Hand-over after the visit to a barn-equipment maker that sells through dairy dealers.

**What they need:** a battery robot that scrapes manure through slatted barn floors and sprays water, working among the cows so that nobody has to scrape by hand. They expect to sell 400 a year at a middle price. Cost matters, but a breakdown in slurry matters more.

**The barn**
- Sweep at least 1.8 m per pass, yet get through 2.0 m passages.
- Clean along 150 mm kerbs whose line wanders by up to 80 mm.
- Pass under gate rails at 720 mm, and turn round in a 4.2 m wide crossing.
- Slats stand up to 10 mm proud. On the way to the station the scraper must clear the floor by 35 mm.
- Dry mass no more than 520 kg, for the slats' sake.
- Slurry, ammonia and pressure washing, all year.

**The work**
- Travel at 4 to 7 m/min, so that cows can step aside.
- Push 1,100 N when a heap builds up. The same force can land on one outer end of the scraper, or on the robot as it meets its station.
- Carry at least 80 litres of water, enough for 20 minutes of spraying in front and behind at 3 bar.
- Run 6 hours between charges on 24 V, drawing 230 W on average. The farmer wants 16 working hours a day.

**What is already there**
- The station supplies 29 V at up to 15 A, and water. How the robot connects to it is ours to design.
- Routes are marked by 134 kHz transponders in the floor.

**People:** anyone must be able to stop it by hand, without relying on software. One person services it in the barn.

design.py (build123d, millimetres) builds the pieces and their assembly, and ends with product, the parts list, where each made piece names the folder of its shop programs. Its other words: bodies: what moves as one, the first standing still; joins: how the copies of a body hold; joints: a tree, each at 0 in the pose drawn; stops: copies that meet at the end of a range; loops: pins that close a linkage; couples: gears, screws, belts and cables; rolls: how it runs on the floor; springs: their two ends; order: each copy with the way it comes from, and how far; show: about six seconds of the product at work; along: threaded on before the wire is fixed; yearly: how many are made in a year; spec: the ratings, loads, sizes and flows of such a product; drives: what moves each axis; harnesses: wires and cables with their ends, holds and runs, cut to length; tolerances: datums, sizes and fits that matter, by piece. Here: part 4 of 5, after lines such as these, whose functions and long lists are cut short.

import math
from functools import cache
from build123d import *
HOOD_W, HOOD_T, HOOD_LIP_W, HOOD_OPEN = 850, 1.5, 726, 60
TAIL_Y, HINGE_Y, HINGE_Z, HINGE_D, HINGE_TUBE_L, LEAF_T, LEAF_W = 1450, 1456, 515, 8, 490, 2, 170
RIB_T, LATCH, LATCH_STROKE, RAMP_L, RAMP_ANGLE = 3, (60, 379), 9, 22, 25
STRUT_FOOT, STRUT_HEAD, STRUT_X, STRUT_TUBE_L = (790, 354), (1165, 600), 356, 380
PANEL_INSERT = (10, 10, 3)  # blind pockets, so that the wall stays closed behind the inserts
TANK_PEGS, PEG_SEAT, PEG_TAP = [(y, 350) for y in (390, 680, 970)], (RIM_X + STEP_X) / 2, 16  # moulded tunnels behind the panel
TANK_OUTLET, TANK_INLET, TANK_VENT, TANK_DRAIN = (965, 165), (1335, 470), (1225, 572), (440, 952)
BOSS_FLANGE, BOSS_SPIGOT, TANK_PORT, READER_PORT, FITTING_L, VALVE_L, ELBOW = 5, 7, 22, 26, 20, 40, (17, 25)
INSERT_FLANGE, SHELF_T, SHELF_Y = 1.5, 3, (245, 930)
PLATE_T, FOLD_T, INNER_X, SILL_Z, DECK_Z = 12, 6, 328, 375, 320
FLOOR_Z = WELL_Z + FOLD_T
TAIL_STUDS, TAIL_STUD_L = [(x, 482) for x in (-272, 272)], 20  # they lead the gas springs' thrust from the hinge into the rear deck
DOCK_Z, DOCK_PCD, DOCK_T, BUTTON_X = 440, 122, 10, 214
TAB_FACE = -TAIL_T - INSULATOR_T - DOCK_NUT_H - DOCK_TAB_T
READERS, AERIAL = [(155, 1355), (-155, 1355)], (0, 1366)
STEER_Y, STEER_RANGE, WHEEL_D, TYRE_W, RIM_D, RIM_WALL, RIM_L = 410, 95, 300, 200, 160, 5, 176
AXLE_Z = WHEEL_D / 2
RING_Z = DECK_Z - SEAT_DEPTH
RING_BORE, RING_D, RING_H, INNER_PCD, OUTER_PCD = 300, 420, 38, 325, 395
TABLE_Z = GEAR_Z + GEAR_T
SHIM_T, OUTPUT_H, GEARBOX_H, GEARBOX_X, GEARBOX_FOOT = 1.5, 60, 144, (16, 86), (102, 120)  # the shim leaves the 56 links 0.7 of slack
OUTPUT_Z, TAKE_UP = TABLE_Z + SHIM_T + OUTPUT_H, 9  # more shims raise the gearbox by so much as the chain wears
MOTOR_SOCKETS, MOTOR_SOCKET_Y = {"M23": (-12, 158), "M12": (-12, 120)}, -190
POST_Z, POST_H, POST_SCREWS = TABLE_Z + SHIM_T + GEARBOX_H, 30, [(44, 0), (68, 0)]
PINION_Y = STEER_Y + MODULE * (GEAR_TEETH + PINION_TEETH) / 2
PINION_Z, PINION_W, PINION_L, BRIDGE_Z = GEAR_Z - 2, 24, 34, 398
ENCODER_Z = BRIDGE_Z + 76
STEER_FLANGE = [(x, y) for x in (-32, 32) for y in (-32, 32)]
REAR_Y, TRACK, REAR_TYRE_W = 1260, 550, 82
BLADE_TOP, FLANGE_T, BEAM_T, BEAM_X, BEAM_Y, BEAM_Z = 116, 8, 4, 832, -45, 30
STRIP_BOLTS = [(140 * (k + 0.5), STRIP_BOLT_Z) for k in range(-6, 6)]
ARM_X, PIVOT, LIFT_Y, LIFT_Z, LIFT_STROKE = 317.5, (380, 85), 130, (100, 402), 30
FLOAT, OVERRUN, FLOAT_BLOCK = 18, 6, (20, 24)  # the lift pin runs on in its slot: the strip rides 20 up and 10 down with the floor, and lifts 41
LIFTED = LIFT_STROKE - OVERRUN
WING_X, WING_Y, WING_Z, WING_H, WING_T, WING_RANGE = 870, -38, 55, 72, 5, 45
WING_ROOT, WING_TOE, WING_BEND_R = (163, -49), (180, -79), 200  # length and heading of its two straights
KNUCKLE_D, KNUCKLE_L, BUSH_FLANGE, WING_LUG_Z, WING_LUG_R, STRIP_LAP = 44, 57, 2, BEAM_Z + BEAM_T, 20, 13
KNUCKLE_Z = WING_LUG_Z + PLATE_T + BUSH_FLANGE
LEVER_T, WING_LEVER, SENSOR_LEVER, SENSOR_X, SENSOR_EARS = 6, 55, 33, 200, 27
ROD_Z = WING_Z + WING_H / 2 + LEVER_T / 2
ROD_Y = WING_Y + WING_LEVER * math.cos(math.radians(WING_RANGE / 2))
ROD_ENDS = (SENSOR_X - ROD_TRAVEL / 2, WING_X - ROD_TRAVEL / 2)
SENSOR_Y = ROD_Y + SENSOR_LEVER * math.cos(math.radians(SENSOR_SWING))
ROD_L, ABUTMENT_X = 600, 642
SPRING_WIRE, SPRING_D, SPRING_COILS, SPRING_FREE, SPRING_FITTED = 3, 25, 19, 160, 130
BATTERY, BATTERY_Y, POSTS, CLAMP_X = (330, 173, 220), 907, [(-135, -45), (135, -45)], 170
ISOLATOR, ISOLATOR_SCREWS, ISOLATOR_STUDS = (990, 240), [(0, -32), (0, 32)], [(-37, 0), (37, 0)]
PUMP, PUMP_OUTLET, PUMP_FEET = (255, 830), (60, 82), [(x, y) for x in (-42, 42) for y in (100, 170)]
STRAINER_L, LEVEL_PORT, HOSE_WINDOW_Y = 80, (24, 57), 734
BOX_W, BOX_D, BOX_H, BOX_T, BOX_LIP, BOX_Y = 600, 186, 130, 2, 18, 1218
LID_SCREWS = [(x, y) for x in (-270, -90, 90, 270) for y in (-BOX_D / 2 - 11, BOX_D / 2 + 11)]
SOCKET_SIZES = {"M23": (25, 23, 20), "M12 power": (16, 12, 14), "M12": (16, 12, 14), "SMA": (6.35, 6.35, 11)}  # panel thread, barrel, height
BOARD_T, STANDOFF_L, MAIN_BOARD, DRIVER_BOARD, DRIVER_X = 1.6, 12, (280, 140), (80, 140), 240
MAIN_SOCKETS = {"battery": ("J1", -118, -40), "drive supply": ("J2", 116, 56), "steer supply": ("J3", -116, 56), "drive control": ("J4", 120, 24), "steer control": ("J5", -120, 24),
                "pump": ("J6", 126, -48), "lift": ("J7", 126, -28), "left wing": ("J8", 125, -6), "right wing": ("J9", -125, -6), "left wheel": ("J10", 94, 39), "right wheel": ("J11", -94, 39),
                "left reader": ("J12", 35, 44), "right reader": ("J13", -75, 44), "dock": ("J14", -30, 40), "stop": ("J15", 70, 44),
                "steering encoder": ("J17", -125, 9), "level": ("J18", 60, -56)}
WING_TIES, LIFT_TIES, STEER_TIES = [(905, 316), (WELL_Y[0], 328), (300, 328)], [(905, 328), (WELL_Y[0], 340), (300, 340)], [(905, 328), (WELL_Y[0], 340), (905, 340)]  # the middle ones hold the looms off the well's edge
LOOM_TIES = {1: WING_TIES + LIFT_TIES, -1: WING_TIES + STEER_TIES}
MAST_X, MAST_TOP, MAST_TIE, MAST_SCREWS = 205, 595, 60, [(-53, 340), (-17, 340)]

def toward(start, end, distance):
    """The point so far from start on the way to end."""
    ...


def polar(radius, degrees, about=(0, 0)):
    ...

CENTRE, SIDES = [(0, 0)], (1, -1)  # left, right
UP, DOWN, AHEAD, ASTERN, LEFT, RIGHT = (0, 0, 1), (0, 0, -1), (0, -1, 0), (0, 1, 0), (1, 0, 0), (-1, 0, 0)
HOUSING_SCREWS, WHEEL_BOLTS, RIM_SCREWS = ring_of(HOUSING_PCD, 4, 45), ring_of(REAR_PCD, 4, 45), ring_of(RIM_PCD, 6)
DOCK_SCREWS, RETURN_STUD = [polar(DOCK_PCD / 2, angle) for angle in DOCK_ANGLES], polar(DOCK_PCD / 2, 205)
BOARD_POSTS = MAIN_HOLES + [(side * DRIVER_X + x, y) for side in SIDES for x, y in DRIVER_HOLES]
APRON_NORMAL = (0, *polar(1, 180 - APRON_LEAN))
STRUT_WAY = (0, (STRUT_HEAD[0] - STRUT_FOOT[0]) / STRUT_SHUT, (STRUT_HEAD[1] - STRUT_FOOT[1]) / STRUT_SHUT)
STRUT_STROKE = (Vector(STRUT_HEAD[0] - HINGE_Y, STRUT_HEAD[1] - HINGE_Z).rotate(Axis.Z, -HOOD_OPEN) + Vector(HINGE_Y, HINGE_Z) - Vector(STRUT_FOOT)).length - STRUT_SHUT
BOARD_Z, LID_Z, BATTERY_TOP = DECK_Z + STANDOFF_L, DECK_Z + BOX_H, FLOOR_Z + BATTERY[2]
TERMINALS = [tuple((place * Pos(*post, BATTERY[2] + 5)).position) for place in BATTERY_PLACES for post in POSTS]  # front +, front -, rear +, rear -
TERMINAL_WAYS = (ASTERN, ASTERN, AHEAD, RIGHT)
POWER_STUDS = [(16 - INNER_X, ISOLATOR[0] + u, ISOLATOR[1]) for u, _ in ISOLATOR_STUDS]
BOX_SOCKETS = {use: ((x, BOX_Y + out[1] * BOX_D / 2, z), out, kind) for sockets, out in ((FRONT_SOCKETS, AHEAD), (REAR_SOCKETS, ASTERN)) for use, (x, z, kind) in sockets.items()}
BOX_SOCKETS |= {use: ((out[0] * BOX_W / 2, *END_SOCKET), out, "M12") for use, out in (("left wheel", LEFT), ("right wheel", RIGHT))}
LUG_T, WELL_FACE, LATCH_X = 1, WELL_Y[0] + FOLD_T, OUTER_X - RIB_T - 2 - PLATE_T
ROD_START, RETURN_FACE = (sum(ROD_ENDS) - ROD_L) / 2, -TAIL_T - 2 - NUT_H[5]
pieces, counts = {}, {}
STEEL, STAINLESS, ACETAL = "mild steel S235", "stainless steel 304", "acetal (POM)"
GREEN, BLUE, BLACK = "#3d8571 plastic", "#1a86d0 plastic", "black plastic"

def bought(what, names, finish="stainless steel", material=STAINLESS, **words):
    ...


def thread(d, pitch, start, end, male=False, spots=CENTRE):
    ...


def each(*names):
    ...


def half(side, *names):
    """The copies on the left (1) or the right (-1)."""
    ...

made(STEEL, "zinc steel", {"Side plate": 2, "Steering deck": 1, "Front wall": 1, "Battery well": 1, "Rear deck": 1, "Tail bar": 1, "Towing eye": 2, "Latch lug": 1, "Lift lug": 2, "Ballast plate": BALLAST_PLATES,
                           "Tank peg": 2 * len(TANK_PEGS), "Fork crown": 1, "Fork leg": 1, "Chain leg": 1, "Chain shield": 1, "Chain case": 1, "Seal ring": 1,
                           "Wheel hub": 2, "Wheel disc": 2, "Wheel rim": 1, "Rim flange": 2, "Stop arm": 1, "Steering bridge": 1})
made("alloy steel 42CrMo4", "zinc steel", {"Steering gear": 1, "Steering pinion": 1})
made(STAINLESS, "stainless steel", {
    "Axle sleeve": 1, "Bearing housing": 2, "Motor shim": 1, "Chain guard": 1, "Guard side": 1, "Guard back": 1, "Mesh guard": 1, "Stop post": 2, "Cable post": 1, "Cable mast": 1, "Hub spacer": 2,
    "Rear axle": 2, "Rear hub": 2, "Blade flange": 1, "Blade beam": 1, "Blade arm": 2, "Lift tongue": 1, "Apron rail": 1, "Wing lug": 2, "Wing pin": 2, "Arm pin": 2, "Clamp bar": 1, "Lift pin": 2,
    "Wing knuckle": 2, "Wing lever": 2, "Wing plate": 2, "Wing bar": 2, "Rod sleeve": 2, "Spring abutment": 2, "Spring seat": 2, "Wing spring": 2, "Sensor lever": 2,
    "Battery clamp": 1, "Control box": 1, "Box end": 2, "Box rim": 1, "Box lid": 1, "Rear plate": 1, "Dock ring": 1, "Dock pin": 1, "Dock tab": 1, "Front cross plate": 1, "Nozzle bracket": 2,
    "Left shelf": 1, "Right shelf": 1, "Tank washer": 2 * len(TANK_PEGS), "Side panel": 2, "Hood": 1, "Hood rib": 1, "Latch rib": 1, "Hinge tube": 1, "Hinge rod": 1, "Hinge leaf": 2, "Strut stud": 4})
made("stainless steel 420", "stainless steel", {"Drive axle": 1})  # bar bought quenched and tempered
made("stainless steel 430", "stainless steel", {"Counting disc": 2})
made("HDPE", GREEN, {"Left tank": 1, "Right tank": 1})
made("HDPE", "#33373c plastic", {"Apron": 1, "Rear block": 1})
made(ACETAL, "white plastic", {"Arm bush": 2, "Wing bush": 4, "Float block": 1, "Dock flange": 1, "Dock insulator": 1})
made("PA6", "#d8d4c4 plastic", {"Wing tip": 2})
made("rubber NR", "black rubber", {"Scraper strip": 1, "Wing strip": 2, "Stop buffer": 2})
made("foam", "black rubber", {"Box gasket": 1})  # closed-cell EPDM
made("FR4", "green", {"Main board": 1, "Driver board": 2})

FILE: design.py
for standard, uses in {
    "ISO4017 M8x16": {"Sprocket screw": 1, "Pinion screw": 1, "Bridge screw": 4, "Flange screw": 4, "Block screw": 4, "Shelf screw": 6, "Tank bolt": 2 * len(TANK_PEGS)},
    "ISO4017 M8x30": {"Strip bolt": len(STRIP_BOLTS)}, "ISO4017 M8x20": {"Axle end screw": 1}, "ISO4026 M6x12": {"Wing pin screw": 2},
    "ISO4017 M12x70": {"Ballast bolt": 2}, "ISO4017 M12x80": {"Stop bolt": 2},
    "ISO4762 M5x12": {"Encoder screw": 2, "Sensor screw": 4, "Switchgear screw": 2, "Pump screw": 4},
    "ISO4762 M8x20": {"Housing screw": 8}, "ISO4762 M8x30": {"Gearmotor screw": 4, "Wheel bolt": 8}, "ISO4762 M8x35": {"Tip bolt": 4},
    "ISO4762 M10x30": {"Stop arm screw": 2}, "ISO4762 M10x45": {"Ring screw": 8}, "ISO4762 M10x70": {"Gear screw": 8},
    "ISO7380 M3x6": {"Board screw": len(BOARD_POSTS)}, "ISO7380 M5x6": {"Tab screw": 1},
    "ISO7380 M5x10": {"Apron screw": 3, "Bracket screw": 4, "Leaf screw": 6}, "ISO7380 M5x8": {"Panel screw": 16}, "ISO7380 M5x25": {"Dock screw": 4}, "ISO7380 M5x30": {"Manifold screw": 2},
    "ISO7380 M6x8": {"Mesh guard screw": 4}, "ISO7380 M6x12": {"Post screw": 2, "Guard screw": 2, "Cross plate screw": 4},
    "ISO7380 M5x12": {"Lid screw": len(LID_SCREWS)}, "ISO7380 M6x10": {"Rear plate screw": 4, "Box screw": 4, "Mast screw": 2}, "ISO7380 M8x16": {"Rim screw": 2 * len(RIM_SCREWS)}, "ISO7380 M8x30": {"Wing bolt": 2},
    "ISO4032 M5": {"Dock nut": 5}, "ISO4032 M6": {"Stud nut": 2}, "ISO4032 M8": {"Clevis nut": 4, "Rod stop nut": 2, "Seat nut": 2, "Terminal nut": 4}, "ISO4035 M20x1.5": {"Dock pin nut": 2},
    "ISO7040 M5": {"Return nut": 1}, "ISO7040 M6": {"Sensor nut": 2}, "ISO7040 M12": {"Ballast nut": 2}, "ISO7040 M16": {"Hub nut": 2, "Axle nut": 2, "Arm nut": 2},
    "ISO7040 M8": {"Wheel nut": 8, "Strip nut": len(STRIP_BOLTS), "Wing bar nut": 6, "Clamp nut": 4, "Strut nut": 4, "Tail nut": len(TAIL_STUDS)},
    "ISO7089 M16": {"Axle washer": 2, "Arm washer": 2}, "ISO2338 5x24": {"Gear dowel": 1}, "diamond locating pin 5 x 24": {"Diamond pin": 1},
    "DIN6799 6": {"Clevis clip": 4, "Strut clip": 4}, "DIN6799 8": {"Lift clip": 2}, f"ROD M8x{ROD_L}": {"Wing rod": 2}, "ROD M8x260": {"Clamp rod": 2},
    "spacer 5.3 x 8 x 4": {"Lid spacer": len(LID_SCREWS)}, "washer 6.2 x 14 with a bonded EPDM face": {"Box washer": 4},
    "end washer 8.4 x 32 x 2": {"Sprocket washer": 1}, "end washer 8.4 x 27 x 2": {"Pinion washer": 1}, "end washer 17 x 32 x 5": {"Hub washer": 2},
    "end washer 8.4 x 38 x 3": {"Axle end washer": 1}, "grooved clevis pin 8 x 16": {"Clevis pin": 4},
}.items():
    bought(standard + " with thread lock" * standard.startswith(("ISO4017", "ISO4026", "ISO4762", "ISO7380")), uses)

BEARING_STEEL, ALUMINIUM = "bearing steel 100Cr6", "aluminium A380"
bought("parallel key DIN 6885 A 10 x 8 x 63, zinc plated", {"Axle key": 2}, "zinc steel", "steel C45")
bought("BEARING 6205", {"Hub bearing outer": 4, "Hub bearing inner": 4}, "steel", BEARING_STEEL)
bought("sealed stainless ball bearing S6206-2RS, 30 x 62 x 16", {"Axle bearing outer": 2, "Axle bearing inner": 2}, "steel", "stainless steel 420", grams=100)
bought("sealed four-point slewing bearing 300 x 420 x 38, zinc plated", {"Slewing ring inner": 1, "Slewing ring outer": 1}, "zinc steel", "alloy steel 42CrMo4", grams=7600)
bought("double-lip shaft seal 40 x 72 x 7, NBR", {"Axle seal": 1}, "black rubber", "rubber NBR", grams=30)
bought("double-lip shaft seal 55 x 72 x 7, NBR", {"Case seal": 1}, "black rubber", "rubber NBR", grams=20)
bought("screw plug DIN 908 M10 x 1 with NBR seal", {"Oil plug": 4}, threads=thread(10, 1, 0, -8, True))
bought("drain plug M16 x 1.5 with seal", {"Drain plug": 2}, BLACK, "PP", threads=thread(16, 1.5, 0, -8, True))
bought("insulating shoulder washer M5", {"Dock washer": 5}, BLACK, "PA6-GF30")
bought("weld stud ISO 13918 M5 x 30", {"Return stud": 1}, threads=thread(5, 0.8, 2, 30, True))
bought(f"weld stud ISO 13918 M8 x {TAIL_STUD_L}", {"Tail stud": len(TAIL_STUDS)}, threads=thread(8, 1.25, 2, TAIL_STUD_L, True))
bought("double-lip shaft seal 35 x 47 x 7, NBR", {"Hub seal": 2}, "black rubber", "rubber NBR", grams=10)
bought("PTFE-lined plain bearing 8 x 10 x 6 with a stainless back", {"Lever bush": 4}, material="stainless steel 316")
bought("slit cable grommet for a 20 mm hole in 6 mm plate", {"Deck grommet": 2}, "black rubber", "rubber EPDM")
bought("circlip DIN 472 52 x 2", {"Hub circlip": 2}, "blackened steel", "spring steel", flexible=True)
bought("push-in hub cap 52, NBR", {"Hub cap": 2}, "black rubber", "rubber NBR")
bought("foam-filled traction tyre 300 x 200 for a split rim", {"Drive tyre": 1}, "black rubber", "rubber NR", grams=9000)
bought("ribbed solid rubber wheel 300 x 82 on a steel disc", {"Rear wheel": 2}, "black rubber", "rubber NR", grams=5600)
bought("sprocket 10B-1, 26 teeth, hardened, bore 35 with keyway, hub 55 ground", {"Wheel sprocket": 1}, "zinc steel", "steel C45")
bought("sprocket 10B-1, 13 teeth, hardened, bore 25 with keyway", {"Motor sprocket": 1}, "zinc steel", "steel C45")
bought("roller chain 10B-1, 15.875 pitch, 56 links, nickel plated", {"Chain": 1}, "nickel", "steel C45", grams=850)
DRIVE_MOTOR = "DC worm gear motor 24 V 165 W 3000 rpm, 260:1, with 1 N m spring brake and hand release, encoder and EMC filter"
bought(DRIVE_MOTOR, {"Drive gearmotor": 1}, "dark grey paint", ALUMINIUM, grams=10200, threads=thread(6, 1, GEARBOX_H, GEARBOX_H - 12, spots=POST_SCREWS))
bought(DRIVE_MOTOR, {"Drive output": 1}, "steel", "steel C45", grams=400, threads=thread(8, 1.25, 19, 0))
STEER_MOTOR = "DC worm gear motor 24 V 65 W 3000 rpm, 250:1, with a second shaft end and EMC filter"
bought(STEER_MOTOR, {"Steering gearmotor": 1}, "dark grey paint", ALUMINIUM, grams=4300, threads=thread(8, 1.25, 0, 16, spots=STEER_FLANGE) + thread(5, 0.8, 76, 64, spots=[(-SENSOR_EARS, 0), (SENSOR_EARS, 0)]))
bought(STEER_MOTOR, {"Steering output": 1}, "steel", "steel C45", grams=300, threads=thread(8, 1.25, PINION_L - 0.5, PINION_L - 19.5))
STEER_ENCODER = "multi-turn absolute encoder, 8 mm hollow shaft, 24 V, RS-485, IP67"
bought(STEER_ENCODER, {"Steering encoder": 1}, BLACK, "PBT-GF30", grams=70)
bought(STEER_ENCODER, {"Encoder hub": 1}, grams=10)
LIFT_MOTOR = "linear actuator 24 V 45 W, 1500 N, 30 mm stroke, self-locking, with its own limit switches, IP66"
bought(LIFT_MOTOR, {"Lift actuator": 1}, "dark grey paint", ALUMINIUM, grams=1200)
bought(LIFT_MOTOR, {"Lift rod": 1}, grams=400)
WING_SENSOR = "Hall angle sensor 24 V, 0.5 to 4.5 V over 90 degrees, with its own bearing, IP69K"
bought(WING_SENSOR, {"Wing sensor": 2}, BLACK, "PBT-GF30", grams=80)
bought(WING_SENSOR, {"Wing sensor shaft": 2}, grams=35, threads=thread(6, 1, ROD_Z - BLADE_TOP - 2.7, ROD_Z - BLADE_TOP - 12, True))

bought("inductive sensor M12 x 1, 24 V NPN, 4 mm range, side lead, IP68", {"Wheel sensor": 2}, grams=50, threads=thread(12, 1, 0, -47, True))
bought("floor transponder reader 134 kHz with ferrite antenna, 24 V, RS-485, IP68", {"Tag reader": 2}, BLUE, "PBT-GF30", grams=220, threads=thread(20, 1.5, 0, -12, True))
bought("clevis DIN 71752 G 8 x 32", {"Clevis": 4}, threads=[{"male": False, "d": 8, "pitch": 1.25, "from": [48, 0, 0], "to": [32, 0, 0]}])
bought("self-locking gas spring 8/19, 250 N, 300 mm stroke", {"Gas strut tube": 2, "Gas strut rod": 2}, grams=190)  # the gas alone holds twice the open hood
LATCH_UNIT = "sprung index plunger M12 x 1.5, pin 6, stroke 9"
bought(LATCH_UNIT, {"Latch body": 1}, threads=thread(12, 1.5, 0, PLATE_T, True))
bought(LATCH_UNIT, {"Latch plunger": 1}, grams=18)
bought("AGM battery 12 V 110 Ah", {"Battery": 2}, "dark grey plastic", "ABS", grams=33000, threads=thread(8, 1.25, BATTERY[2] + 5, BATTERY[2] + 17, True, POSTS))
bought("fuse 20 A 32 V in a sealed holder for a battery post, with lead", {"Main fuse": 1}, BLACK, "PA6-GF30", grams=60)
bought("insulating cap for an M8 terminal", {"Terminal cap": 4}, "black rubber", "rubber EPDM")
bought("insulating cap for an M6 terminal", {"Stud cap": 2}, "black rubber", "rubber EPDM")
bought("battery isolator switch 48 V 100 A", {"Isolator": 1}, "red plastic", "PA6-GF30", grams=190, threads=thread(6, 1, 16, 26, True, ISOLATOR_STUDS))
bought("latching stop button 22 mm, normally closed, 24 V 3 A, IP67, with leads", {"Stop button": 1}, BLUE, "PA6", grams=35, threads=thread(22, 1, 0, -18, True))
bought("CLINCH M5", {"Leaf nut": 6}, material="stainless steel 420")  # hardened for stainless sheet
bought("blind self-clinching standoff M3 x 12, hardened for stainless sheet", {"Standoff": len(BOARD_POSTS)}, material="stainless steel 420", threads=thread(3, 0.5, STANDOFF_L, STANDOFF_L - 6.5))
bought("panel nut M22 x 1", {"Button nut": 1}, threads=thread(22, 1, 0, 4))
bought("Wi-Fi antenna 2.4 GHz, screw mount M16 x 1.5, with SMA lead", {"Aerial": 1}, BLACK, "ABS", grams=30, threads=thread(16, 1.5, 0, -9, True))
bought("SMA bulkhead socket with U.FL lead, IP67", {"Aerial socket": 1}, threads=thread(6.35, 0.7, 0, -8, True))
bought("panel nut 1/4-36", {"Aerial nut": 1}, threads=thread(6.35, 0.7, 0, 2))
bought("keyed panel socket M23 with leads, 28 A, IP67", {"Power socket": 3}, BLACK, "PA6-GF30", threads=thread(25, 1.5, 0, -8, True))
bought("keyed panel socket M12 power with leads, 16 A, IP67", {"Motor socket": 3}, BLACK, "PA6-GF30", threads=thread(16, 1.5, 0, -8, True))
bought("panel socket M12 A-coded with leads, IP67", {"Signal socket": 10}, BLACK, "PA6-GF30", threads=thread(16, 1.5, 0, -8, True))
bought("split cable gland M20 x 1.5 with a slit insert for 5 to 6 mm cable, IP67", {"Deck gland": 2}, "grey plastic", "PA6", threads=thread(20, 1.5, 0, -14, True))
bought("panel nut M25 x 1.5", {"Large socket nut": 3}, "grey plastic", "PA6", threads=thread(25, 1.5, 0, 4))
bought("panel nut M12 x 1.5", {"Nozzle nut": 4}, "grey plastic", "PA6", threads=thread(12, 1.5, 0, 4))
bought("panel nut M16 x 1.5", {"Small socket nut": 13, "Vent nut": 1}, "grey plastic", "PA6", threads=thread(16, 1.5, 0, 4))
bought("breather vent M16 x 1.5", {"Box vent": 1, "Block vent": 1}, BLACK, "PA6", threads=thread(16, 1.5, 0, -9, True))
bought("swivel push-in vent elbow M16 x 1.5 with seal and grille, for 16 mm hose", {"Tank vent": 2}, BLACK, ACETAL, threads=thread(16, 1.5, 0, -9, True))  # passes the filling flow at 0.02 bar
bought("spin-weld boss M16 x 1.5", {"Tank boss": 6, "Drain boss": 2}, BLACK, "HDPE", threads=thread(16, 1.5, 0, -BOSS_FLANGE - BOSS_SPIGOT))
bought("spin-weld boss M20 x 1.5", {"Reader boss": 2}, BLACK, "HDPE", threads=thread(20, 1.5, 0, -BOSS_FLANGE - BOSS_SPIGOT))
bought("push-in cable tie mount, ribbed peg", {"Blade tie mount": 2, "Loom tie mount": 12, "Hose tie mount": 8, "Overflow tie mount": 2, "Well tie mount": 3}, BLACK, "PA6")
bought("slotted rivet nut M8 for plastics", {"Block insert": 4}, threads=thread(8, 1.25, INSERT_FLANGE, -16))
bought("blind barbed heat-set insert M5", {"Panel insert": 16}, threads=thread(5, 0.8, 0, 1.5 - PANEL_INSERT[1]))
bought("diaphragm water pump 24 V 50 W, 4 l/min, 3 bar", {"Pump": 1}, BLACK, "PP", grams=1700, threads=[{"male": False, "d": 12, "pitch": 1.5, "from": [0, 0, TANK_OUTLET[1] - FLOOR_Z], "to": [0, 14, TANK_OUTLET[1] - FLOOR_Z]}]
       + thread(16, 1.5, PUMP_OUTLET[1], PUMP_OUTLET[1] - 11, spots=[(0, PUMP_OUTLET[0])]))
bought("push-in fitting M16 x 1.5 with seal, for 10 mm hose", {"Pump hose fitting": 1}, BLACK, ACETAL, threads=thread(16, 1.5, 0, -9, True))
bought("swivel push-in tee M12 x 1.5 for 12 mm hose", {"Hose tee": 2}, BLACK, ACETAL, threads=thread(12, 1.5, 0, -9, True))
bought("swivel push-in elbow M16 x 1.5 with seal, for 12 mm hose", {"Tank fitting": 2}, BLACK, ACETAL, threads=thread(16, 1.5, 0, -9, True))
bought("non-return valve with 6 l/min flow limiter, M16 x 1.5 with seal, push-in 12 mm", {"Filling valve": 2}, BLACK, ACETAL, threads=thread(16, 1.5, 0, -9, True))
bought("water strainer 0.3 mm with bowl and gauge port, M12 x 1.5", {"Strainer": 1}, BLACK, "PP", grams=110, threads=thread(12, 1.5, 0, -9, True) + thread(12, 1.5, STRAINER_L, STRAINER_L - 12)
       + [{"male": False, "d": 12, "pitch": 1.5, "from": [-LEVEL_PORT[0], 0, LEVEL_PORT[1]], "to": [12 - LEVEL_PORT[0], 0, LEVEL_PORT[1]]}])
bought("water level sensor 0 to 100 mbar, vacuum-proof, 24 V, 0.5 to 4.5 V, M12 x 1.5, IP67", {"Level sensor": 1}, grams=80, threads=thread(12, 1.5, 0, -9, True))
bought("push-in thimble screen 16 x 20, 1 mm mesh", {"Dock screen": 1})
bought("push-in manifold, 10 mm to 4 x 8 mm", {"Manifold": 1}, BLACK, ACETAL)
bought("flat fan spray nozzle, 0.8 l/min at 3 bar, with drip stop, bulkhead M12 x 1.5, push-in 8 mm", {"Nozzle": 4}, BLUE, "PP", threads=thread(12, 1.5, 0, -12, True))

# ================================================================ bodies, joins and joints
HAND = {1: "left", -1: "right"}
loom_mounts = {1: each("Loom tie mount")[:len(LOOM_TIES[1])], -1: each("Loom tie mount")[len(LOOM_TIES[1]):]}
bodies = {
    "chassis": each("Steering deck"),
    "fork": each("Fork crown", "Fork leg", "Chain leg", "Chain shield", "Bearing housing", "Axle bearing outer", "Axle seal", "Housing screw", "Slewing ring inner", "Gear dowel", "Diamond pin", "Steering gear", "Gear screw",
                 "Stop arm", "Stop arm screw", "Motor shim", "Drive gearmotor", "Gearmotor screw", "Chain", "Chain case", "Seal ring", "Case seal", "Oil plug", "Cable post", "Post screw", "Chain guard", "Guard side", "Guard back", "Guard screw"),
    "drive wheel": each("Drive axle", "Axle key", "Wheel hub", "Wheel disc", "Wheel rim", "Rim flange", "Rim screw", "Drive tyre", "Wheel sprocket", "Axle sleeve", "Axle bearing inner",
                        "Axle end washer", "Axle end screw"),
    "drive output": each("Drive output", "Motor sprocket", "Sprocket washer", "Sprocket screw"),
    "steering output": each("Steering output", "Steering pinion", "Pinion washer", "Pinion screw", "Encoder hub"),
    "blade": each("Blade flange", "Blade beam", "Blade arm", "Lift tongue", "Apron rail", "Wing pin", "Arm bush", "Scraper strip", "Clamp bar", "Strip bolt", "Strip nut", "Apron", "Apron screw",
                  "Wing lug", "Wing pin screw", "Spring abutment", "Wing spring", "Wing sensor", "Sensor screw", "Blade tie mount"),
    "float block": each("Float block"),
    "lift actuator": each("Lift actuator"),
    "lift rod": ["Lift rod-1", "Lift pin-1", "Lift clip-1"],
    "hood": each("Hood", "Hood rib", "Latch rib", "Hinge leaf", "Leaf screw", "Leaf nut") + [f"Strut {part}-{k}" for part in ("stud", "nut", "clip") for k in (3, 4)],
    "latch": each("Latch plunger"),
}


def joined(how, first, others):
    return [[first, other, how] for other in others]


def paired(how, firsts, seconds):
    return [[a, b, how] for a, b in zip(firsts, seconds)]


def joint(name, kind, on, moves, spot, axis, limits=None, **words):
    return {"name": name, "type": kind, "on": on, "moves": moves, "at": spot, "axis": axis, **({"range": limits} if limits else {}), **words}


joins = [
    *[weld for plate in each("Side plate") for weld in joined("weld", plate, each("Steering deck", "Battery well", "Rear deck", "Front wall"))],  # MIG fillets
    *joined("weld", "Front wall-1", each("Steering deck", "Towing eye", "Latch lug", "Lift lug")), *joined("weld", "Battery well-1", each("Steering deck", "Rear deck")), ["Rear deck-1", "Tail bar-1", "weld"],
    *joined("weld", "Fork crown-1", each("Fork leg", "Chain leg", "Chain shield", "Chain case")),
    *joined("weld", "Chain case-1", each("Chain leg", "Chain shield")), ["Chain shield-1", "Seal ring-1", "weld"],  # from outside, tight all round
    *joined("weld", "Wheel rim-1", each("Wheel disc")), *paired("weld", each("Wheel hub"), each("Wheel disc")),  # the hubs from inside; the rim's seams are dressed flush
    *joined("weld", "Blade flange-1", each("Blade beam", "Blade arm", "Lift tongue", "Spring abutment", "Apron rail")), *joined("weld", "Blade beam-1", each("Blade arm", "Lift tongue", "Spring abutment", "Wing lug")),  # TIG; the apron rail from behind only
    *paired("weld", each("Wing knuckle") * 2, each("Wing lever", "Wing plate")), *paired("weld", each("Wing lever"), each("Wing plate")),
    *joined("weld", "Hood-1", each("Hood rib", "Latch rib")), ["Dock ring-1", "Return stud-1", "weld"], *joined("weld", "Rear plate-1", each("Tail stud")), *joined("weld", "Chain guard-1", each("Guard side", "Guard back")),
    *joined("weld", "Hinge tube-1", each("Rear plate", "Hinge rod")),  # the rod is fused at the tube's ends without filler, and dressed flush
    *[weld for end_plate in each("Box end") for weld in joined("weld", end_plate, each("Control box", "Box rim"))], ["Control box-1", "Box rim-1", "weld"],  # TIG, tight all round
    *joined("weld", "Rear block-1", each("Reader boss")), *joined("weld", "Left tank-1", half(1, "Tank boss", "Drain boss")), *joined("weld", "Right tank-1", half(-1, "Tank boss", "Drain boss")),  # spin welds
    ["Drive tyre-1", "Wheel rim-1", "press"],
    *joined("press", "Drive axle-1", each("Axle bearing inner")), *joined("press", "Slewing ring inner-1", each("Gear dowel", "Diamond pin")),
    *paired("press", each("Fork leg", "Seal ring"), each("Axle seal", "Case seal")), ["Dock pin-1", "Dock screen-1", "press"],
    *paired("press", each("Terminal nut", "Stud nut"), each("Terminal cap", "Stud cap")), *paired("press", each("Stop post"), each("Stop buffer")),
    *paired("press", each("Blade arm"), each("Arm bush")), *joined("press", "Blade flange-1", each("Blade tie mount")), *joined("press", "Battery well-1", each("Well tie mount")),
    *joined("press", "Side plate-1", loom_mounts[1]), *joined("press", "Side plate-2", loom_mounts[-1]),
    *joined("press", "Rear deck-1", each("Deck grommet")),  # their lips also catch under the deck
    *joined("press", "Control box-1", each("Standoff")), *joined("press", "Hood-1", each("Leaf nut")), *joined("crimp", "Rear block-1", each("Block insert")),  # clinched into the sheet, or set behind the wall
]
joints = [
    joint("steering", "hinge", "chassis", "fork", (0, STEER_Y, RING_Z + RING_H / 2), UP, (-STEER_RANGE, STEER_RANGE)),
    joint("steering motor", "hinge", "chassis", "steering output", (0, PINION_Y, BRIDGE_Z), UP),
    joint("drive wheel", "hinge", "fork", "drive wheel", (0, STEER_Y, AXLE_Z), LEFT),
    joint("drive motor", "hinge", "fork", "drive output", (GEARBOX_FOOT[0], STEER_Y, OUTPUT_Z), LEFT),
    joint("blade lift", "hinge", "chassis", "blade", (0, *PIVOT), RIGHT),
    joint("lift swing", "hinge", "chassis", "lift actuator", (0, LIFT_Y, LIFT_Z[1]), LEFT),
    joint("lift stroke", "slide", "lift actuator", "lift rod", (0, LIFT_Y, LIFT_Z[1] - 180), UP, (-OVERRUN, LIFTED), after={"blade float": 0}),  # the blade hangs at the top of its slot
    joint("blade float", "slide", "blade", "float block", (0, LIFT_Y, LIFT_Z[0]), UP, (-FLOAT, 0), holds_by="load"),  # the floor moves it
    joint("latch", "slide", "chassis", "latch", (LATCH_X, *LATCH), RIGHT, (0, LATCH_STROKE)),
    joint("hood", "hinge", "chassis", "hood", (0, HINGE_Y, HINGE_Z), RIGHT, (0, HOOD_OPEN), after={"latch": LATCH_STROKE}, holds_by=["Gas strut tube-1", "Gas strut rod-1"]),
]
loops = [{"between": ["lift rod", "float block"], "at": (0, LIFT_Y, LIFT_Z[0]), "axis": LEFT}]
stops = [{"joint": "blade float", "at": limit, "between": ["Float block-1", "Lift tongue-1"]} for limit in (-FLOAT, 0)]
# The open hood hangs on the gas springs' pistons, at the ends of their bores.
stops += [{"joint": "hood", "at": 0, "between": ["Hood rib-1", "Front wall-1"]}, {"joint": "hood", "at": HOOD_OPEN, "between": ["Gas strut rod-1", "Gas strut tube-1"]}]
springs = []
for s, hand in HAND.items():
    hub, knuckle, abutment, stop_nut, seat, spring, plate = half(s, "Rear hub", "Wing knuckle", "Spring abutment", "Rod stop nut", "Spring seat", "Wing spring", "Side plate")
    bodies |= {
        f"{hand} rear wheel": half(s, "Rear hub", "Hub seal", "Hub bearing outer", "Hub circlip", "Hub cap", "Rear wheel", "Counting disc", "Wheel bolt", "Wheel nut"),
        f"{hand} wing": half(s, "Wing knuckle", "Wing lever", "Wing plate", "Wing bush", "Wing strip", "Wing bar", "Wing tip", "Wing bolt", "Tip bolt", "Wing bar nut") + half(s, "Lever bush")[1:],
        f"{hand} rod": half(s, "Wing rod", "Clevis", "Clevis nut", "Clevis pin", "Clevis clip", "Rod stop nut", "Rod sleeve", "Spring seat", "Seat nut"),
        f"{hand} sensor lever": half(s, "Wing sensor shaft", "Sensor lever", "Sensor nut") + half(s, "Lever bush")[:1],
        f"{hand} strut rod": half(s, "Gas strut rod"),
        f"{hand} strut tube": half(s, "Gas strut tube"),
    }
    joins += [*joined("press", hub, half(s, "Hub seal", "Hub bearing outer", "Hub cap")), *joined("press", knuckle, half(s, "Wing bush")),
              *paired("press", half(s, "Sensor lever", "Wing lever"), half(s, "Lever bush")),
              *joined("press", plate, half(s, "Hose tie mount", "Overflow tie mount")), *joined("weld", plate, half(s, "Tank peg")),
              *joined("press", f"{hand.title()} tank-1", half(s, "Panel insert"))]
    joints += [
        joint(f"{hand} rear wheel", "hinge", "chassis", f"{hand} rear wheel", (s * TRACK / 2, REAR_Y, AXLE_Z), LEFT),
        joint(f"{hand} wing", "hinge", "blade", f"{hand} wing", (s * WING_X, WING_Y, KNUCKLE_Z + KNUCKLE_L / 2), (0, 0, -s), (0, WING_RANGE)),
        joint(f"{hand} rod", "hinge", f"{hand} wing", f"{hand} rod", (s * ROD_ENDS[1], ROD_Y, ROD_Z), UP),
        joint(f"{hand} wing sensor", "hinge", "blade", f"{hand} sensor lever", (s * SENSOR_X, SENSOR_Y, BLADE_TOP), UP),
        joint(f"{hand} strut swing", "hinge", "chassis", f"{hand} strut rod", (s * STRUT_X, *STRUT_FOOT), LEFT),
        joint(f"{hand} strut stroke", "slide", f"{hand} strut rod", f"{hand} strut tube", (s * STRUT_X, *toward(STRUT_HEAD, STRUT_FOOT, 200)), STRUT_WAY, (0, STRUT_STROKE)),
    ]
    loops += [{"between": [f"{hand} rod", f"{hand} sensor lever"], "at": (s * ROD_ENDS[0], ROD_Y, ROD_Z), "axis": UP},
              {"between": [f"{hand} strut tube", "hood"], "at": (s * STRUT_X, *STRUT_HEAD), "axis": LEFT}]
    stops += [{"joint": f"{hand} wing", "at": 0, "between": [stop_nut, abutment]}, {"joint": f"{hand} wing", "at": WING_RANGE, "between": [seat, abutment]}]
    springs += [{"copy": spring, "from": [f"{hand} rod", (s * (ABUTMENT_X - SPRING_FITTED), ROD_Y, ROD_Z)], "to": ["blade", (s * ABUTMENT_X, ROD_Y, ROD_Z)]}]


# ================================================================ order of assembly
def put(what, way=None, travel=40, **words):
    """One step: a list of copies, one copy, a group, or all copies of a piece."""
    copies = what if isinstance(what, list) else each(what) if what in counts else [what]
    return {"put": copies, **({"from": way, "travel": travel} if way else {}), **words}


def group(name, steps, way=None, travel=40, **words):
    return [{"group": name, "steps": steps}, put("@" + name, way, travel, **words)]


def rear_wheel_steps(s):
    """The cap goes on after the axle nut, which is tightened against a spanner on the hub nut."""
    out, inward = (s, 0, 0), (-s, 0, 0)
    first, second = zip(half(s, "Hub bearing outer"), half(s, "Hub bearing inner"))
    return [*group(f"{HAND[s]} rear wheel", [
        put(half(s, "Rear hub")), put(half(s, "Hub seal"), inward, 100), *[put(list(rings), inward, 90) for rings in (first, half(s, "Hub spacer"), second)], put(half(s, "Hub circlip"), inward),
        put(half(s, "Counting disc"), out), put(half(s, "Rear wheel"), inward, 110), put(half(s, "Wheel bolt"), inward, 90), put(half(s, "Wheel nut"), out),
        put(half(s, "Rear axle"), out, 105), put(half(s, "Hub washer"), inward), put(half(s, "Hub nut"), inward)], inward, 60),
        put(half(s, "Axle washer"), out), put(half(s, "Axle nut"), out), put(half(s, "Hub cap"), inward), put(half(s, "Wheel sensor"), out, 60)]


def drive_wheel_steps():
    """The sprocket drops into its case, the wheel rises between the legs, and the axle goes through both from the right."""
    return [
        put("Case seal", LEFT, 70), put("Wheel sprocket", path=[(10, 0, 0), (0, 0, 260)]),
        *group("wheel", [put("Wheel rim"), *group("left hub", [put("Wheel hub-1"), put("Wheel disc-1", LEFT)], LEFT, 60), *group("right hub", [put("Wheel hub-2"), put("Wheel disc-2", RIGHT)], RIGHT, 60),
                         put("Rim flange-2", RIGHT), put(half(-1, "Rim screw"), RIGHT), put("Drive tyre", LEFT, 210), put("Rim flange-1", LEFT), put(half(1, "Rim screw"), LEFT)], DOWN, 260),
        *group("axle", [put("Drive axle"), put("Axle key", UP)], RIGHT, 340), put("Axle seal", RIGHT), put("Axle sleeve", LEFT, 60),
        *[put(half(s, "Axle bearing outer", "Axle bearing inner"), (s, 0, 0)) for s in SIDES], put("Axle end washer", LEFT), put("Axle end screw", LEFT),
        *[put(half(s, name), (s, 0, 0)) for s in SIDES for name in ("Bearing housing", "Housing screw")], put("Oil plug", LEFT)]


def wing_steps(s):
    out = (s, 0, 0)
    root, toe = ((s * polar(1, heading + 90)[0], polar(1, heading + 90)[1], 0) for _, heading in (WING_ROOT, WING_TOE))
    root_in, toe_in = (tuple(-v for v in way) for way in (root, toe))
    eyes, bushes, nuts, forks, locks = (half(s, name) for name in ("Lever bush", "Wing bush", "Wing bar nut", "Clevis", "Clevis nut"))
    return [
        *group(f"{HAND[s]} rod", [put(half(s, "Wing rod")), put(half(s, "Rod stop nut"), out, 190), put(half(s, "Rod sleeve"), out, 180), put(locks[1], out), put(forks[1], out)], out, 740),
        *[put(copies, path=[(-s * along, 0, 0), (0, 150, 0)])
          for copies, along in ((half(s, "Wing spring"), 460), (half(s, "Spring seat"), 420), (half(s, "Seat nut"), 320), (locks[0], 40), (forks[0], 40))],
        *group(f"{HAND[s]} sensor lever", [put(half(s, "Sensor lever")), put(eyes[0], UP)], ASTERN, 90),
        put(half(s, "Wing sensor", "Wing sensor shaft"), UP, 50), put(half(s, "Sensor screw"), UP), put(half(s, "Sensor nut"), path=[(0, 0, -15), (0, 60, 0)]),
        *group(f"{HAND[s]} wing", [
            put(half(s, "Wing knuckle")), put(half(s, "Wing lever"), UP), put(half(s, "Wing plate"), DOWN, 60), put(bushes[0], UP), put(bushes[1], DOWN, 60), put(eyes[1], UP),
            put(half(s, "Wing strip"), toe_in), put(half(s, "Wing bar"), toe_in), put(half(s, "Wing bolt"), root), put(nuts[0], root_in),
            put(half(s, "Wing tip"), toe), put(half(s, "Tip bolt"), toe, 50), put(nuts[1:], toe_in)], out, 80),
        put(half(s, "Wing pin"), UP, 90), put(half(s, "Wing pin screw"), out, 160),
        put(half(s, "Clevis pin"), path=[(0, 0, -30), (0, 70, 0)]), put(half(s, "Clevis clip"), ASTERN, 110)]


def tank_steps(s):
    out, inward, hand = (s, 0, 0), (-s, 0, 0), HAND[s].title()
    return [*group(f"{HAND[s]} tank", [put(f"{hand} tank"), put(half(s, "Panel insert"), out), put(half(s, "Tank boss"), inward), put(half(s, "Tank fitting", "Filling valve", "Tank vent"), inward),
                                       put(half(s, "Drain boss"), DOWN), put(half(s, "Drain plug"), DOWN)], out, 160),
            *[put(half(s, name), out, 90) for name in ("Tank washer", "Tank bolt", "Side panel", "Panel screw")]]


def socket_steps(out):
    uses = [use for use, (_, way, _) in BOX_SOCKETS.items() if way == out]
    return [put([socket_of[use] for use in uses], out), put([nut_of[use] for use in uses], tuple(-v for v in out), 15)]


socket_uses = [use for kind in SOCKET_SIZES for use in BOX_SOCKETS if BOX_SOCKETS[use][2] == kind]
socket_of = dict(zip(socket_uses, each("Power socket", "Motor socket", "Signal socket", "Aerial socket")))
nut_of = dict(zip(socket_uses, each("Large socket nut", "Small socket nut", "Aerial nut")))
order = [
    put("Steering deck"), put("Side plate-1", LEFT), put("Side plate-2", RIGHT), put("Battery well", UP, 300), put("Rear deck", UP, 200), put("Tail bar", AHEAD), put("Front wall", AHEAD),
    put(each("Towing eye", "Latch lug"), AHEAD), put("Lift lug-1", UP), put("Lift lug-2", UP), *[put(half(s, "Tank peg"), (s, 0, 0)) for s in SIDES],
    *[put(plate, DOWN, 200) for plate in each("Ballast plate")], put("Ballast bolt", AHEAD, 80), put("Ballast nut", ASTERN),
    put(loom_mounts[1] + half(-1, "Hose tie mount", "Overflow tie mount"), RIGHT), put(loom_mounts[-1] + half(1, "Hose tie mount", "Overflow tie mount"), LEFT),
    put("Well tie mount", ASTERN), put(each("Deck gland", "Deck grommet"), UP),
    put("Strut stud-1", LEFT), put("Strut stud-2", RIGHT), put("Strut nut-1", RIGHT), put("Strut nut-2", LEFT),
    put(each("Lift actuator", "Lift rod"), path=[(0, 40, 0), (0, 0, 350)]), put("Lift pin-2", RIGHT, 60), put("Lift clip-2", ASTERN),
    *rear_wheel_steps(1), *rear_wheel_steps(-1),
    *group("drive unit", [
        put("Fork crown"), put("Chain leg", DOWN), put("Chain case", DOWN, 260), put("Chain shield", DOWN, 260), put("Seal ring", RIGHT), put("Fork leg", DOWN), *drive_wheel_steps(),
        put(each("Slewing ring inner", "Slewing ring outer"), UP), put("Gear dowel", UP), put("Diamond pin", UP), put("Steering gear", UP), put("Gear screw", UP, 80), put("Stop arm", UP), put("Stop arm screw", UP)], UP, 450),
    put("Ring screw", UP, 70),
    put("Motor shim", UP), put(each("Drive gearmotor", "Drive output"), UP), put("Gearmotor screw", UP, 180), put("Cable post", UP), put("Post screw", UP),
    put("Motor sprocket", LEFT), put("Sprocket washer", LEFT), put("Sprocket screw", LEFT),
    # The chain is fed down the case, wound round by turning the wheel, and closed with its connecting link; 70 ml of gear oil follow it
    put("Chain", in_place="wound"), *group("chain guard", [put("Chain guard"), put("Guard side", LEFT), put("Guard back", RIGHT)], UP, 130), put("Guard screw", UP),
    put("Stop post", UP), put("Stop buffer", UP, 80), put("Stop bolt", UP, 100),
    *group("steering drive", [
        put("Steering bridge"), put(each("Steering gearmotor", "Steering output"), UP, 60), put("Flange screw", DOWN),
        put("Mesh guard", DOWN, 70), *[put(half(s, "Mesh guard screw"), (-s, 0, 0)) for s in SIDES], put("Steering pinion", DOWN, 70), put("Pinion washer", DOWN), put("Pinion screw", DOWN),
        put(each("Steering encoder", "Encoder hub"), UP), put("Encoder screw", UP)], UP, 120),
    put("Bridge screw", UP), put("Cable mast", UP, 80), put("Mast screw", ASTERN),
    put("Front cross plate", AHEAD, 60), put("Cross plate screw", AHEAD), put("Nozzle bracket", AHEAD, 60), put("Bracket screw", AHEAD, 60), put(each("Nozzle")[:2], AHEAD), put(each("Nozzle nut")[:2], ASTERN, 30),
    *group("blade", [
        put("Blade beam"), put(each("Blade arm", "Lift tongue", "Spring abutment"), ASTERN, 100), put("Wing lug", ASTERN, 100), put("Blade flange", UP), put("Apron rail", UP), put("Arm bush-1", LEFT), put("Arm bush-2", RIGHT), put("Float block", LEFT),
        put("Scraper strip", AHEAD), put("Clamp bar", AHEAD), put("Strip bolt", AHEAD), put("Strip nut", ASTERN), put("Blade tie mount", UP),
        *wing_steps(1), *wing_steps(-1)], path=[(0, 0, -2), (0, -520, 0)]),
    put("Arm pin-1", RIGHT, 60), put("Arm pin-2", LEFT, 60), *[put(half(s, name), (s, 0, 0)) for s in SIDES for name in ("Arm washer", "Arm nut")],
    put("Lift pin-1", RIGHT, 60), put("Lift clip-1", ASTERN, 25),
    *group("rear block", [put("Rear block"), put("Block insert", UP), put("Block vent", ASTERN), put("Reader boss", DOWN), put("Tag reader", DOWN)], ASTERN, 200), put("Block screw", UP), put("Aerial", UP, 200),
    put("Manifold", path=[(0, 100, 0), (0, 0, 200)]), put("Manifold screw", ASTERN, 150),
    *group("pump", [put("Pump"), put("Strainer", AHEAD), put("Level sensor", RIGHT), put("Hose tee-1", AHEAD), put("Pump hose fitting", UP)], path=[(0, 45, 0), (0, 0, 300)]), put("Pump screw", UP),
    put("Isolator", LEFT), put("Switchgear screw", LEFT, 150), put("Stud nut", LEFT, 150), put("Stud cap", LEFT),
    *group("tail", [
        put("Rear plate"), put("Tail stud", AHEAD), put("Hinge tube", ASTERN), put("Hinge rod", LEFT, 700), put("Hinge leaf-1", LEFT, 190), put("Hinge leaf-2", RIGHT, 190),
        put("Dock flange", ASTERN), *group("dock ring", [put("Dock ring"), put("Return stud", AHEAD)], ASTERN), put("Dock screw", ASTERN), put("Dock washer", AHEAD), put("Dock nut", AHEAD),
        put("Dock pin", ASTERN, 60), put("Dock screen", ASTERN, 50), put("Dock insulator", AHEAD),
        put("Dock pin nut-1", AHEAD), put("Dock tab", AHEAD), put("Dock pin nut-2", AHEAD), put(each("Tab screw", "Return nut"), AHEAD), put("Hose tee-2", AHEAD), put("Stop button", ASTERN, 50), put("Button nut", AHEAD)], ASTERN, 100),
    put("Rear plate screw", ASTERN), put("Tail nut", AHEAD), put(each("Nozzle")[2:], DOWN), put(each("Nozzle nut")[2:], UP),
    *[step for s in SIDES for step in (put(f"{HAND[s].title()} shelf", (s, 0, 0)), put(half(s, "Shelf screw"), (s, 0, 0)))],
    *group("control box", [
        put("Control box"), put("Box end-1", LEFT), put("Box end-2", RIGHT), put("Box rim", UP), put("Standoff", DOWN, 15), put(each("Main board", "Driver board"), UP, 130), put("Board screw", UP),
        *[step for out in (AHEAD, ASTERN, LEFT, RIGHT) for step in socket_steps(out)], put("Box vent", ASTERN), put("Vent nut", AHEAD, 15)], UP, 330),
    put("Box washer", UP), put("Box screw", UP), put("Battery-1", UP, 450), put("Battery-2", UP, 450), put("Clamp rod", UP, 300), put(each("Clamp nut")[:2], DOWN), put("Battery clamp", UP), put(each("Clamp nut")[2:], UP),
    put("Main fuse", UP), put("Terminal nut", UP), put("Terminal cap", UP),
    put("Box gasket", UP), put("Lid spacer", UP), put("Box lid", UP), put("Lid screw", UP), put("Apron", AHEAD, 120), put("Apron screw", APRON_NORMAL),
    *group("hood", [put("Hood"), put("Latch rib", LEFT, 100), put("Hood rib", RIGHT, 100), put("Leaf nut", AHEAD, 8),
                    put("Strut stud-3", LEFT), put("Strut stud-4", RIGHT), put("Strut nut-3", RIGHT), put("Strut nut-4", LEFT)], UP, 320), put("Leaf screw", ASTERN),
    *[put(half(s, "Gas strut tube", "Gas strut rod"), (s, 0, 0)) for s in SIDES], put("Strut clip", DOWN, 15), put(each("Latch body", "Latch plunger"), path=[(-40, 0, 0), (0, 0, -75), (0, -120, 0)]),
    *tank_steps(1), *tank_steps(-1),
]


# ================================================================ wiring and hoses
# VBAT   two 12 V 110 Ah blocks in series, 20 A fuse on the plus post, isolator; 24 V, 17 A   Battery lead to main board J1
# VCHG   charger on the docking pin and ring, through relay K2; 29 V, 15 A                    Dock lead to J14; neither pole touches the frame
# VMOT   VBAT through relay K1, precharged through 47 ohms and measured before K1 closes      links from J2 and J3 to the driver boards, 15 A fuse on each
# VAUX   VMOT through a 7.5 A fuse; 24 V, 4 A                                                 lift and pump
# +24V   VBAT or VCHG, each through a 2 A fuse and a diode, so the dock wakes a flat robot    relay coils, precharge, 5 V converter
# VSENS  +24V through a switch that opens at 21 V; 0.4 A                                      all sensors
# +5V    converter, 1 A; +3V3 from it by a regulator                                          drive encoder, controller
# Drive motor, 9 A (13 A peak), brake, 0.3 A, and encoder    driver board 1, J2, J5 and J4    two screened cables in one loop over the steering axis
# Steering motor, 3.5 A (6 A peak)                           driver board 2, J2               Steering cable; its absolute encoder is on the RS-485 bus, J17
# Lift actuator, 1.9 A: bridge U5, J7. Pump, 2.1 A: J6.
# The stop button (J15) opens K1's coil and the precharge; a second channel holds the bridges' inputs low, which also drops the brake.
# Wing sensors J8 and J9, wheel counters J10 and J11, tag readers J12 and J13, water level J18; all have 24 V on pin 1 and ground on pin 3 of an M12 plug.
DATA_CABLE, SENSOR_CABLE = ("4x0.25 screened twisted-pair cable", 5.3), ("3x0.25 screened PUR robot cable", 5.3)
WIRED, BOXED = "Box screw-1", "Vent nut-1"


def main_plug(use):
    return {"board": "Main board-1", "ref": MAIN_SOCKETS[use][0], "fitted_in_place": True, "keyed": "label and length"}


def driver_plug(side, ref):
    return {"board": half(side, "Driver board")[0], "ref": ref, "fitted_in_place": True, "keyed": "label and length"}


def end(copy, by, spot, out, **words):
    return {"on": copy, "by": by, "at": spot, "out": out, **words}


def box_plug(use, **words):
    spot, out, kind = BOX_SOCKETS[use]
    return end(socket_of[use], kind if kind == "SMA" else f"{kind} 4", tuple(Vector(spot) + Vector(out) * SOCKET_SIZES[kind][2]), out,
               keyed="label and length" if kind == "M12" else "the key's position", **words)


def socket_leads(use, **words):
    spot, out, _ = BOX_SOCKETS[use]
    return end(socket_of[use], "lead", tuple(Vector(spot) - Vector(out) * 8), tuple(-v for v in out), **words)


def tie(copy, spot, along):
    return {"tie": copy, "at": spot, "along": along}


def loom_ties(side, spots, d):
    return [tie(loom_mounts[side][LOOM_TIES[side].index(spot)], (side * (INNER_X - 6.2 - d / 2), *spot), AHEAD) for spot in spots]


def single(name, first, way, last, after=WIRED, cover=None, **content):
    """A harness without branches. Its way lists the holds, and the points that the fitter leads it by."""
    lengths = iter(CUT_LENGTHS[name])
    holds, via = {}, ["a", next(lengths)]
    for stage in way:
        if isinstance(stage, dict):
            holds[f"h{len(holds) + 1}"] = stage
        via += [f"h{len(holds)}", next(lengths)] if isinstance(stage, dict) else [stage]
    run = {"via": via + ["b"], "cover": cover} if cover else via + ["b"]
    return {"name": name, **({"after": after} if after else {}), "ends": {"a": first, "b": last}, "holds": holds, "runs": [run], **content}


def sensor_cores(signal):
    return {1: ("VSENS", "brown", 0.02), 3: ("GND", "blue", 0.02), 4: (signal, "black", 0.01)}


def bus_cores(amps):
    return {1: ("VSENS", "brown", amps), 2: ("RS485_A", "white", 0.01), 3: ("GND", "blue", amps), 4: ("RS485_B", "black", 0.01)}


def jacket(kind, d, cores, first="a", last="b"):
    return {"kind": kind, "d": d, "from": first, "to": last, "cores": [[net, str(pin), str(pin), colour, amps] for pin, (net, colour, amps) in cores.items()]}


def pigtail(use, cores, size="AWG24", plug=None, way=()):
    """From a socket in the box's wall to its board; made up on the bench with the box."""
    return single(f"{use.capitalize()} pigtail", socket_leads(use), way, plug or main_plug(use), BOXED, "twisted",
                  wires=[[net, f"a.{pin}", f"b.{k}", f"{size} {colour}", amps] for k, (pin, (net, colour, amps)) in enumerate(cores.items(), 1)])


def plugged(use, kind, d, cores, way, last, size="AWG24", plug=None, inside=(), **words):
    """A unit's lead with its plug, and the pigtail behind its socket."""
    return [single(f"{use.capitalize()} cable", box_plug(use, **words), way, last, cables=[jacket(kind, d, cores)]), pigtail(use, cores, size, plug, inside)]


def hose(name, d, first, way, last, cover=None, **words):
    return single(name, end(first[0], "fitting", *first[1:]), way, end(last[0], "fitting", *last[1:], **words), cover=cover, cables=[{"kind": f"PU water hose {d} mm", "d": d, "from": "a", "to": "b"}])


def post(k, **words):
    return end(each("Battery")[k // 2], "ring M8", TERMINALS[k], TERMINAL_WAYS[k], row=UP, **words)


def stud(k):
    return end("Isolator-1", "ring M6", POWER_STUDS[k], UP, row=LEFT)


def power_pair(use, net, amps, after, plus, minus):
    """Two wires from one plug, and the pigtail behind its socket."""
    name = f"{use.capitalize()} lead"
    to_plus, to_minus = CUT_LENGTHS[name]
    return [{"name": name, "after": after, "ends": {"plug": box_plug(use, after=WIRED), "plus": plus, "minus": minus}, "runs": [["plug", to_plus, "plus"], ["plug", to_minus, "minus"]],
             "wires": [[net, "plug.2", "plus.1", "AWG12 red silicone", amps], ["GND", "plug.1", "minus.1", "AWG12 black silicone", amps]]},
            pigtail(use, {1: ("GND", "black", amps), 2: (net, "red", amps)}, "AWG12 silicone")]

def drive_harnesses():
    power = {1: ("MOTOR_A", "red", 9), 2: ("MOTOR_B", "grey", 9), 3: ("BRAKE", "white 0.5 mm2", 0.3), 4: ("BRAKE_RETURN", "black 0.5 mm2", 0.3)}
    counts = {1: ("+5V", "brown", 0.05), 2: ("COUNT_A", "white", 0.01), 3: ("GND", "blue", 0.05), 4: ("COUNT_B", "black", 0.01)}
    motor, encoder = (end("Drive gearmotor-1", f"{kind} 4", (x, STEER_Y + MOTOR_SOCKET_Y + SOCKET_SIZES[kind][2], TABLE_Z + SHIM_T + z), ASTERN) for kind, (x, z) in MOTOR_SOCKETS.items())
    lengths, inside, rise = CUT_LENGTHS["Drive cables"], CUT_LENGTHS["Drive pigtail"], 8
    return [{"name": "Drive cables", "after": WIRED, "ends": {"power": box_plug("drive"), "counts": box_plug("drive encoder"), "motor": motor, "encoder": encoder},
             "holds": {"mast": tie("Cable mast-1", (MAST_X, WELL_FACE + MAST_TIE, MAST_TOP + rise), AHEAD), "post": tie("Cable post-1", (0, STEER_Y, POST_Z + POST_H + rise), AHEAD)},
             "runs": [["power", lengths[0], "mast"], ["counts", lengths[1], "mast"], {"via": ["mast", lengths[2], "post"], "cover": "spiral"}, ["post", lengths[3], "motor"], ["post", lengths[4], "encoder"]],
             "cables": [jacket("4x2.5 screened PUR robot cable", 9, power, "power", "motor"), jacket("4x0.25 screened PUR robot cable", 5.3, counts, "counts", "encoder")]},
            {"name": "Drive pigtail", "after": BOXED, "ends": {"a": socket_leads("drive"), "motor": driver_plug(1, "J2"), "brake": driver_plug(1, "J5")},
             "runs": [["a", inside[0], "motor"], ["a", inside[1], "brake"]],
             "wires": [["MOTOR_A", "a.1", "motor.1", "AWG14 red silicone", 9], ["MOTOR_B", "a.2", "motor.2", "AWG14 grey silicone", 9],
                       ["BRAKE", "a.3", "brake.1", "AWG22 white", 0.3], ["BRAKE_RETURN", "a.4", "brake.2", "AWG22 black", 0.3]]},
            pigtail("drive encoder", counts, plug=driver_plug(1, "J4"))]


CUT_LENGTHS = {  # free lengths from hold to hold
    "Battery lead": [250, 112], "Battery pigtail": [135], "Battery link": [265], "Fuse lead": [265], "Dock lead": [135, 88], "Dock pigtail": [108],
    "Drive cables": [345, 378, 660, 114, 160], "Drive pigtail": [115, 105], "Drive encoder pigtail": [100],
    "Steering cable": [180, 335], "Steering pigtail": [90], "Steering encoder cable": [225, 208, 435], "Steering encoder pigtail": [200],
    "Lift cable": [185, 208, 402, 400], "Lift pigtail": [200], "Pump cable": [210], "Pump pigtail": [150], "Level cable": [410], "Level pigtail": [180],
    "Stop cable": [160], "Stop pigtail": [70], "Aerial lead": [80], "Aerial pigtail": [115], "Left reader pigtail": [280], "Right reader pigtail": [230],
    "Drive supply link": [160], "Drive control link": [155], "Steer supply link": [160], "Steer control link": [155], "Pressure hose": [180],
    "Left suction hose": [280], "Left front spray hose": [275, 242, 246], "Left rear spray hose": [235, 322, 350],
    "Right suction hose": [280, 530], "Right front spray hose": [272, 520, 242, 246], "Right rear spray hose": [272, 480, 322, 350],
    **{f"{side} {name}": lengths for side in ("Left", "Right") for name, lengths in {
        "wing cable": [215, 208, 402, 295, 300, 56], "wing pigtail": [225], "wheel cable": [205], "wheel pigtail": [245], "reader cable": [200, 218],
        "filling hose": [322], "overflow hose": [198, 50]}.items()},
}
harnesses = [
    *power_pair("battery", "VBAT", 17, "Switchgear screw-1", stud(1), post(3, after="Main fuse-1")),
    *power_pair("dock", "VCHG", 15, "Dock pin nut-2", end("Dock tab-1", "ring M5", (0, TAIL_Y + TAB_FACE, DOCK_Z - 40), DOWN, row=AHEAD),
                end("Dock nut-5", "ring M5", (RETURN_STUD[0], TAIL_Y + RETURN_FACE, DOCK_Z + RETURN_STUD[1]), RIGHT, row=AHEAD)),
    single("Battery link", post(1), [(135, BATTERY_Y, 395)], post(2), "Main fuse-1", wires=[["+12V", "a.1", "b.1", "4 mm2 blue flex", 17]]),
    single("Fuse lead", end("Main fuse-1", "lead", tuple(Vector(TERMINALS[0]) + Vector(-13, 62, 8)), RIGHT, after="Main fuse-1"), [], stud(0), "Switchgear screw-1",
           wires=[["FUSED", "a.1", "b.1", "4 mm2 red flex", 17]]),
    *drive_harnesses(),
    *plugged("steering", "2x2.5 PUR cable", 8.3, {1: ("MOTOR_A", "red", 3.5), 2: ("MOTOR_B", "black", 3.5)}, [*loom_ties(-1, STEER_TIES[2:], 8.3), (-275, 720, 385)],
             end("Steering gearmotor-1", "lead", (-195, PINION_Y + 10, BRIDGE_Z + 25), RIGHT), "AWG14 silicone", driver_plug(-1, "J2")),
    *plugged("steering encoder", *DATA_CABLE, bus_cores(0.04), [*loom_ties(-1, STEER_TIES[:2], 5.3), (-265, 615, 440), (-150, 625, 495)],
             end("Steering encoder-1", "lead", (-20, PINION_Y, ENCODER_Z + 19), RIGHT)),
    *plugged("lift", "2x0.75 PUR robot cable", 5.6, {1: ("LIFT_A", "brown", 1.9), 2: ("LIFT_B", "blue", 1.9)}, [*loom_ties(1, LIFT_TIES, 5.6), (250, 150, 420), (130, 125, 430)],
             end("Lift actuator-1", "lead", (90, LIFT_Y, LIFT_Z[1] - 21), UP), "AWG18"),
    *plugged("pump", "2x0.75 PUR cable", 5.6, {1: ("PUMP_RETURN", "blue", 2.1), 2: ("VAUX", "brown", 2.1)}, [], end("Pump-1", "lead", (PUMP[0], PUMP[1] + 180, FLOOR_Z + 76), UP), "AWG18"),
    *plugged("level", *SENSOR_CABLE, sensor_cores("LEVEL"), [], end("Level sensor-1", "lead", (PUMP[0] - LEVEL_PORT[0] - 36, PUMP[1] - LEVEL_PORT[1], TANK_OUTLET[1] + 11), UP)),
    *plugged("stop", "2x0.25 PUR cable", 4.5, {1: ("+24V", "brown", 0.6), 4: ("STOP_RETURN", "black", 0.6)}, [], end("Stop button-1", "lead", (BUTTON_X - 10, TAIL_Y - 30, DOCK_Z), RIGHT)),
    single("Aerial lead", box_plug("aerial"), [], end("Aerial-1", "lead", (*AERIAL, DECK_Z + 10), UP), cables=[{"kind": "coax", "d": 2.8, "from": "a", "to": "b"}]),
    single("Aerial pigtail", socket_leads("aerial"), [], end("Main board-1", "U.FL", (20, BOX_Y - 15, BOARD_Z + BOARD_T + 2.4), UP, exit=ASTERN), BOXED,
           cables=[{"kind": "coax 1.13", "d": 1.13, "from": "a", "to": "b"}]),
]
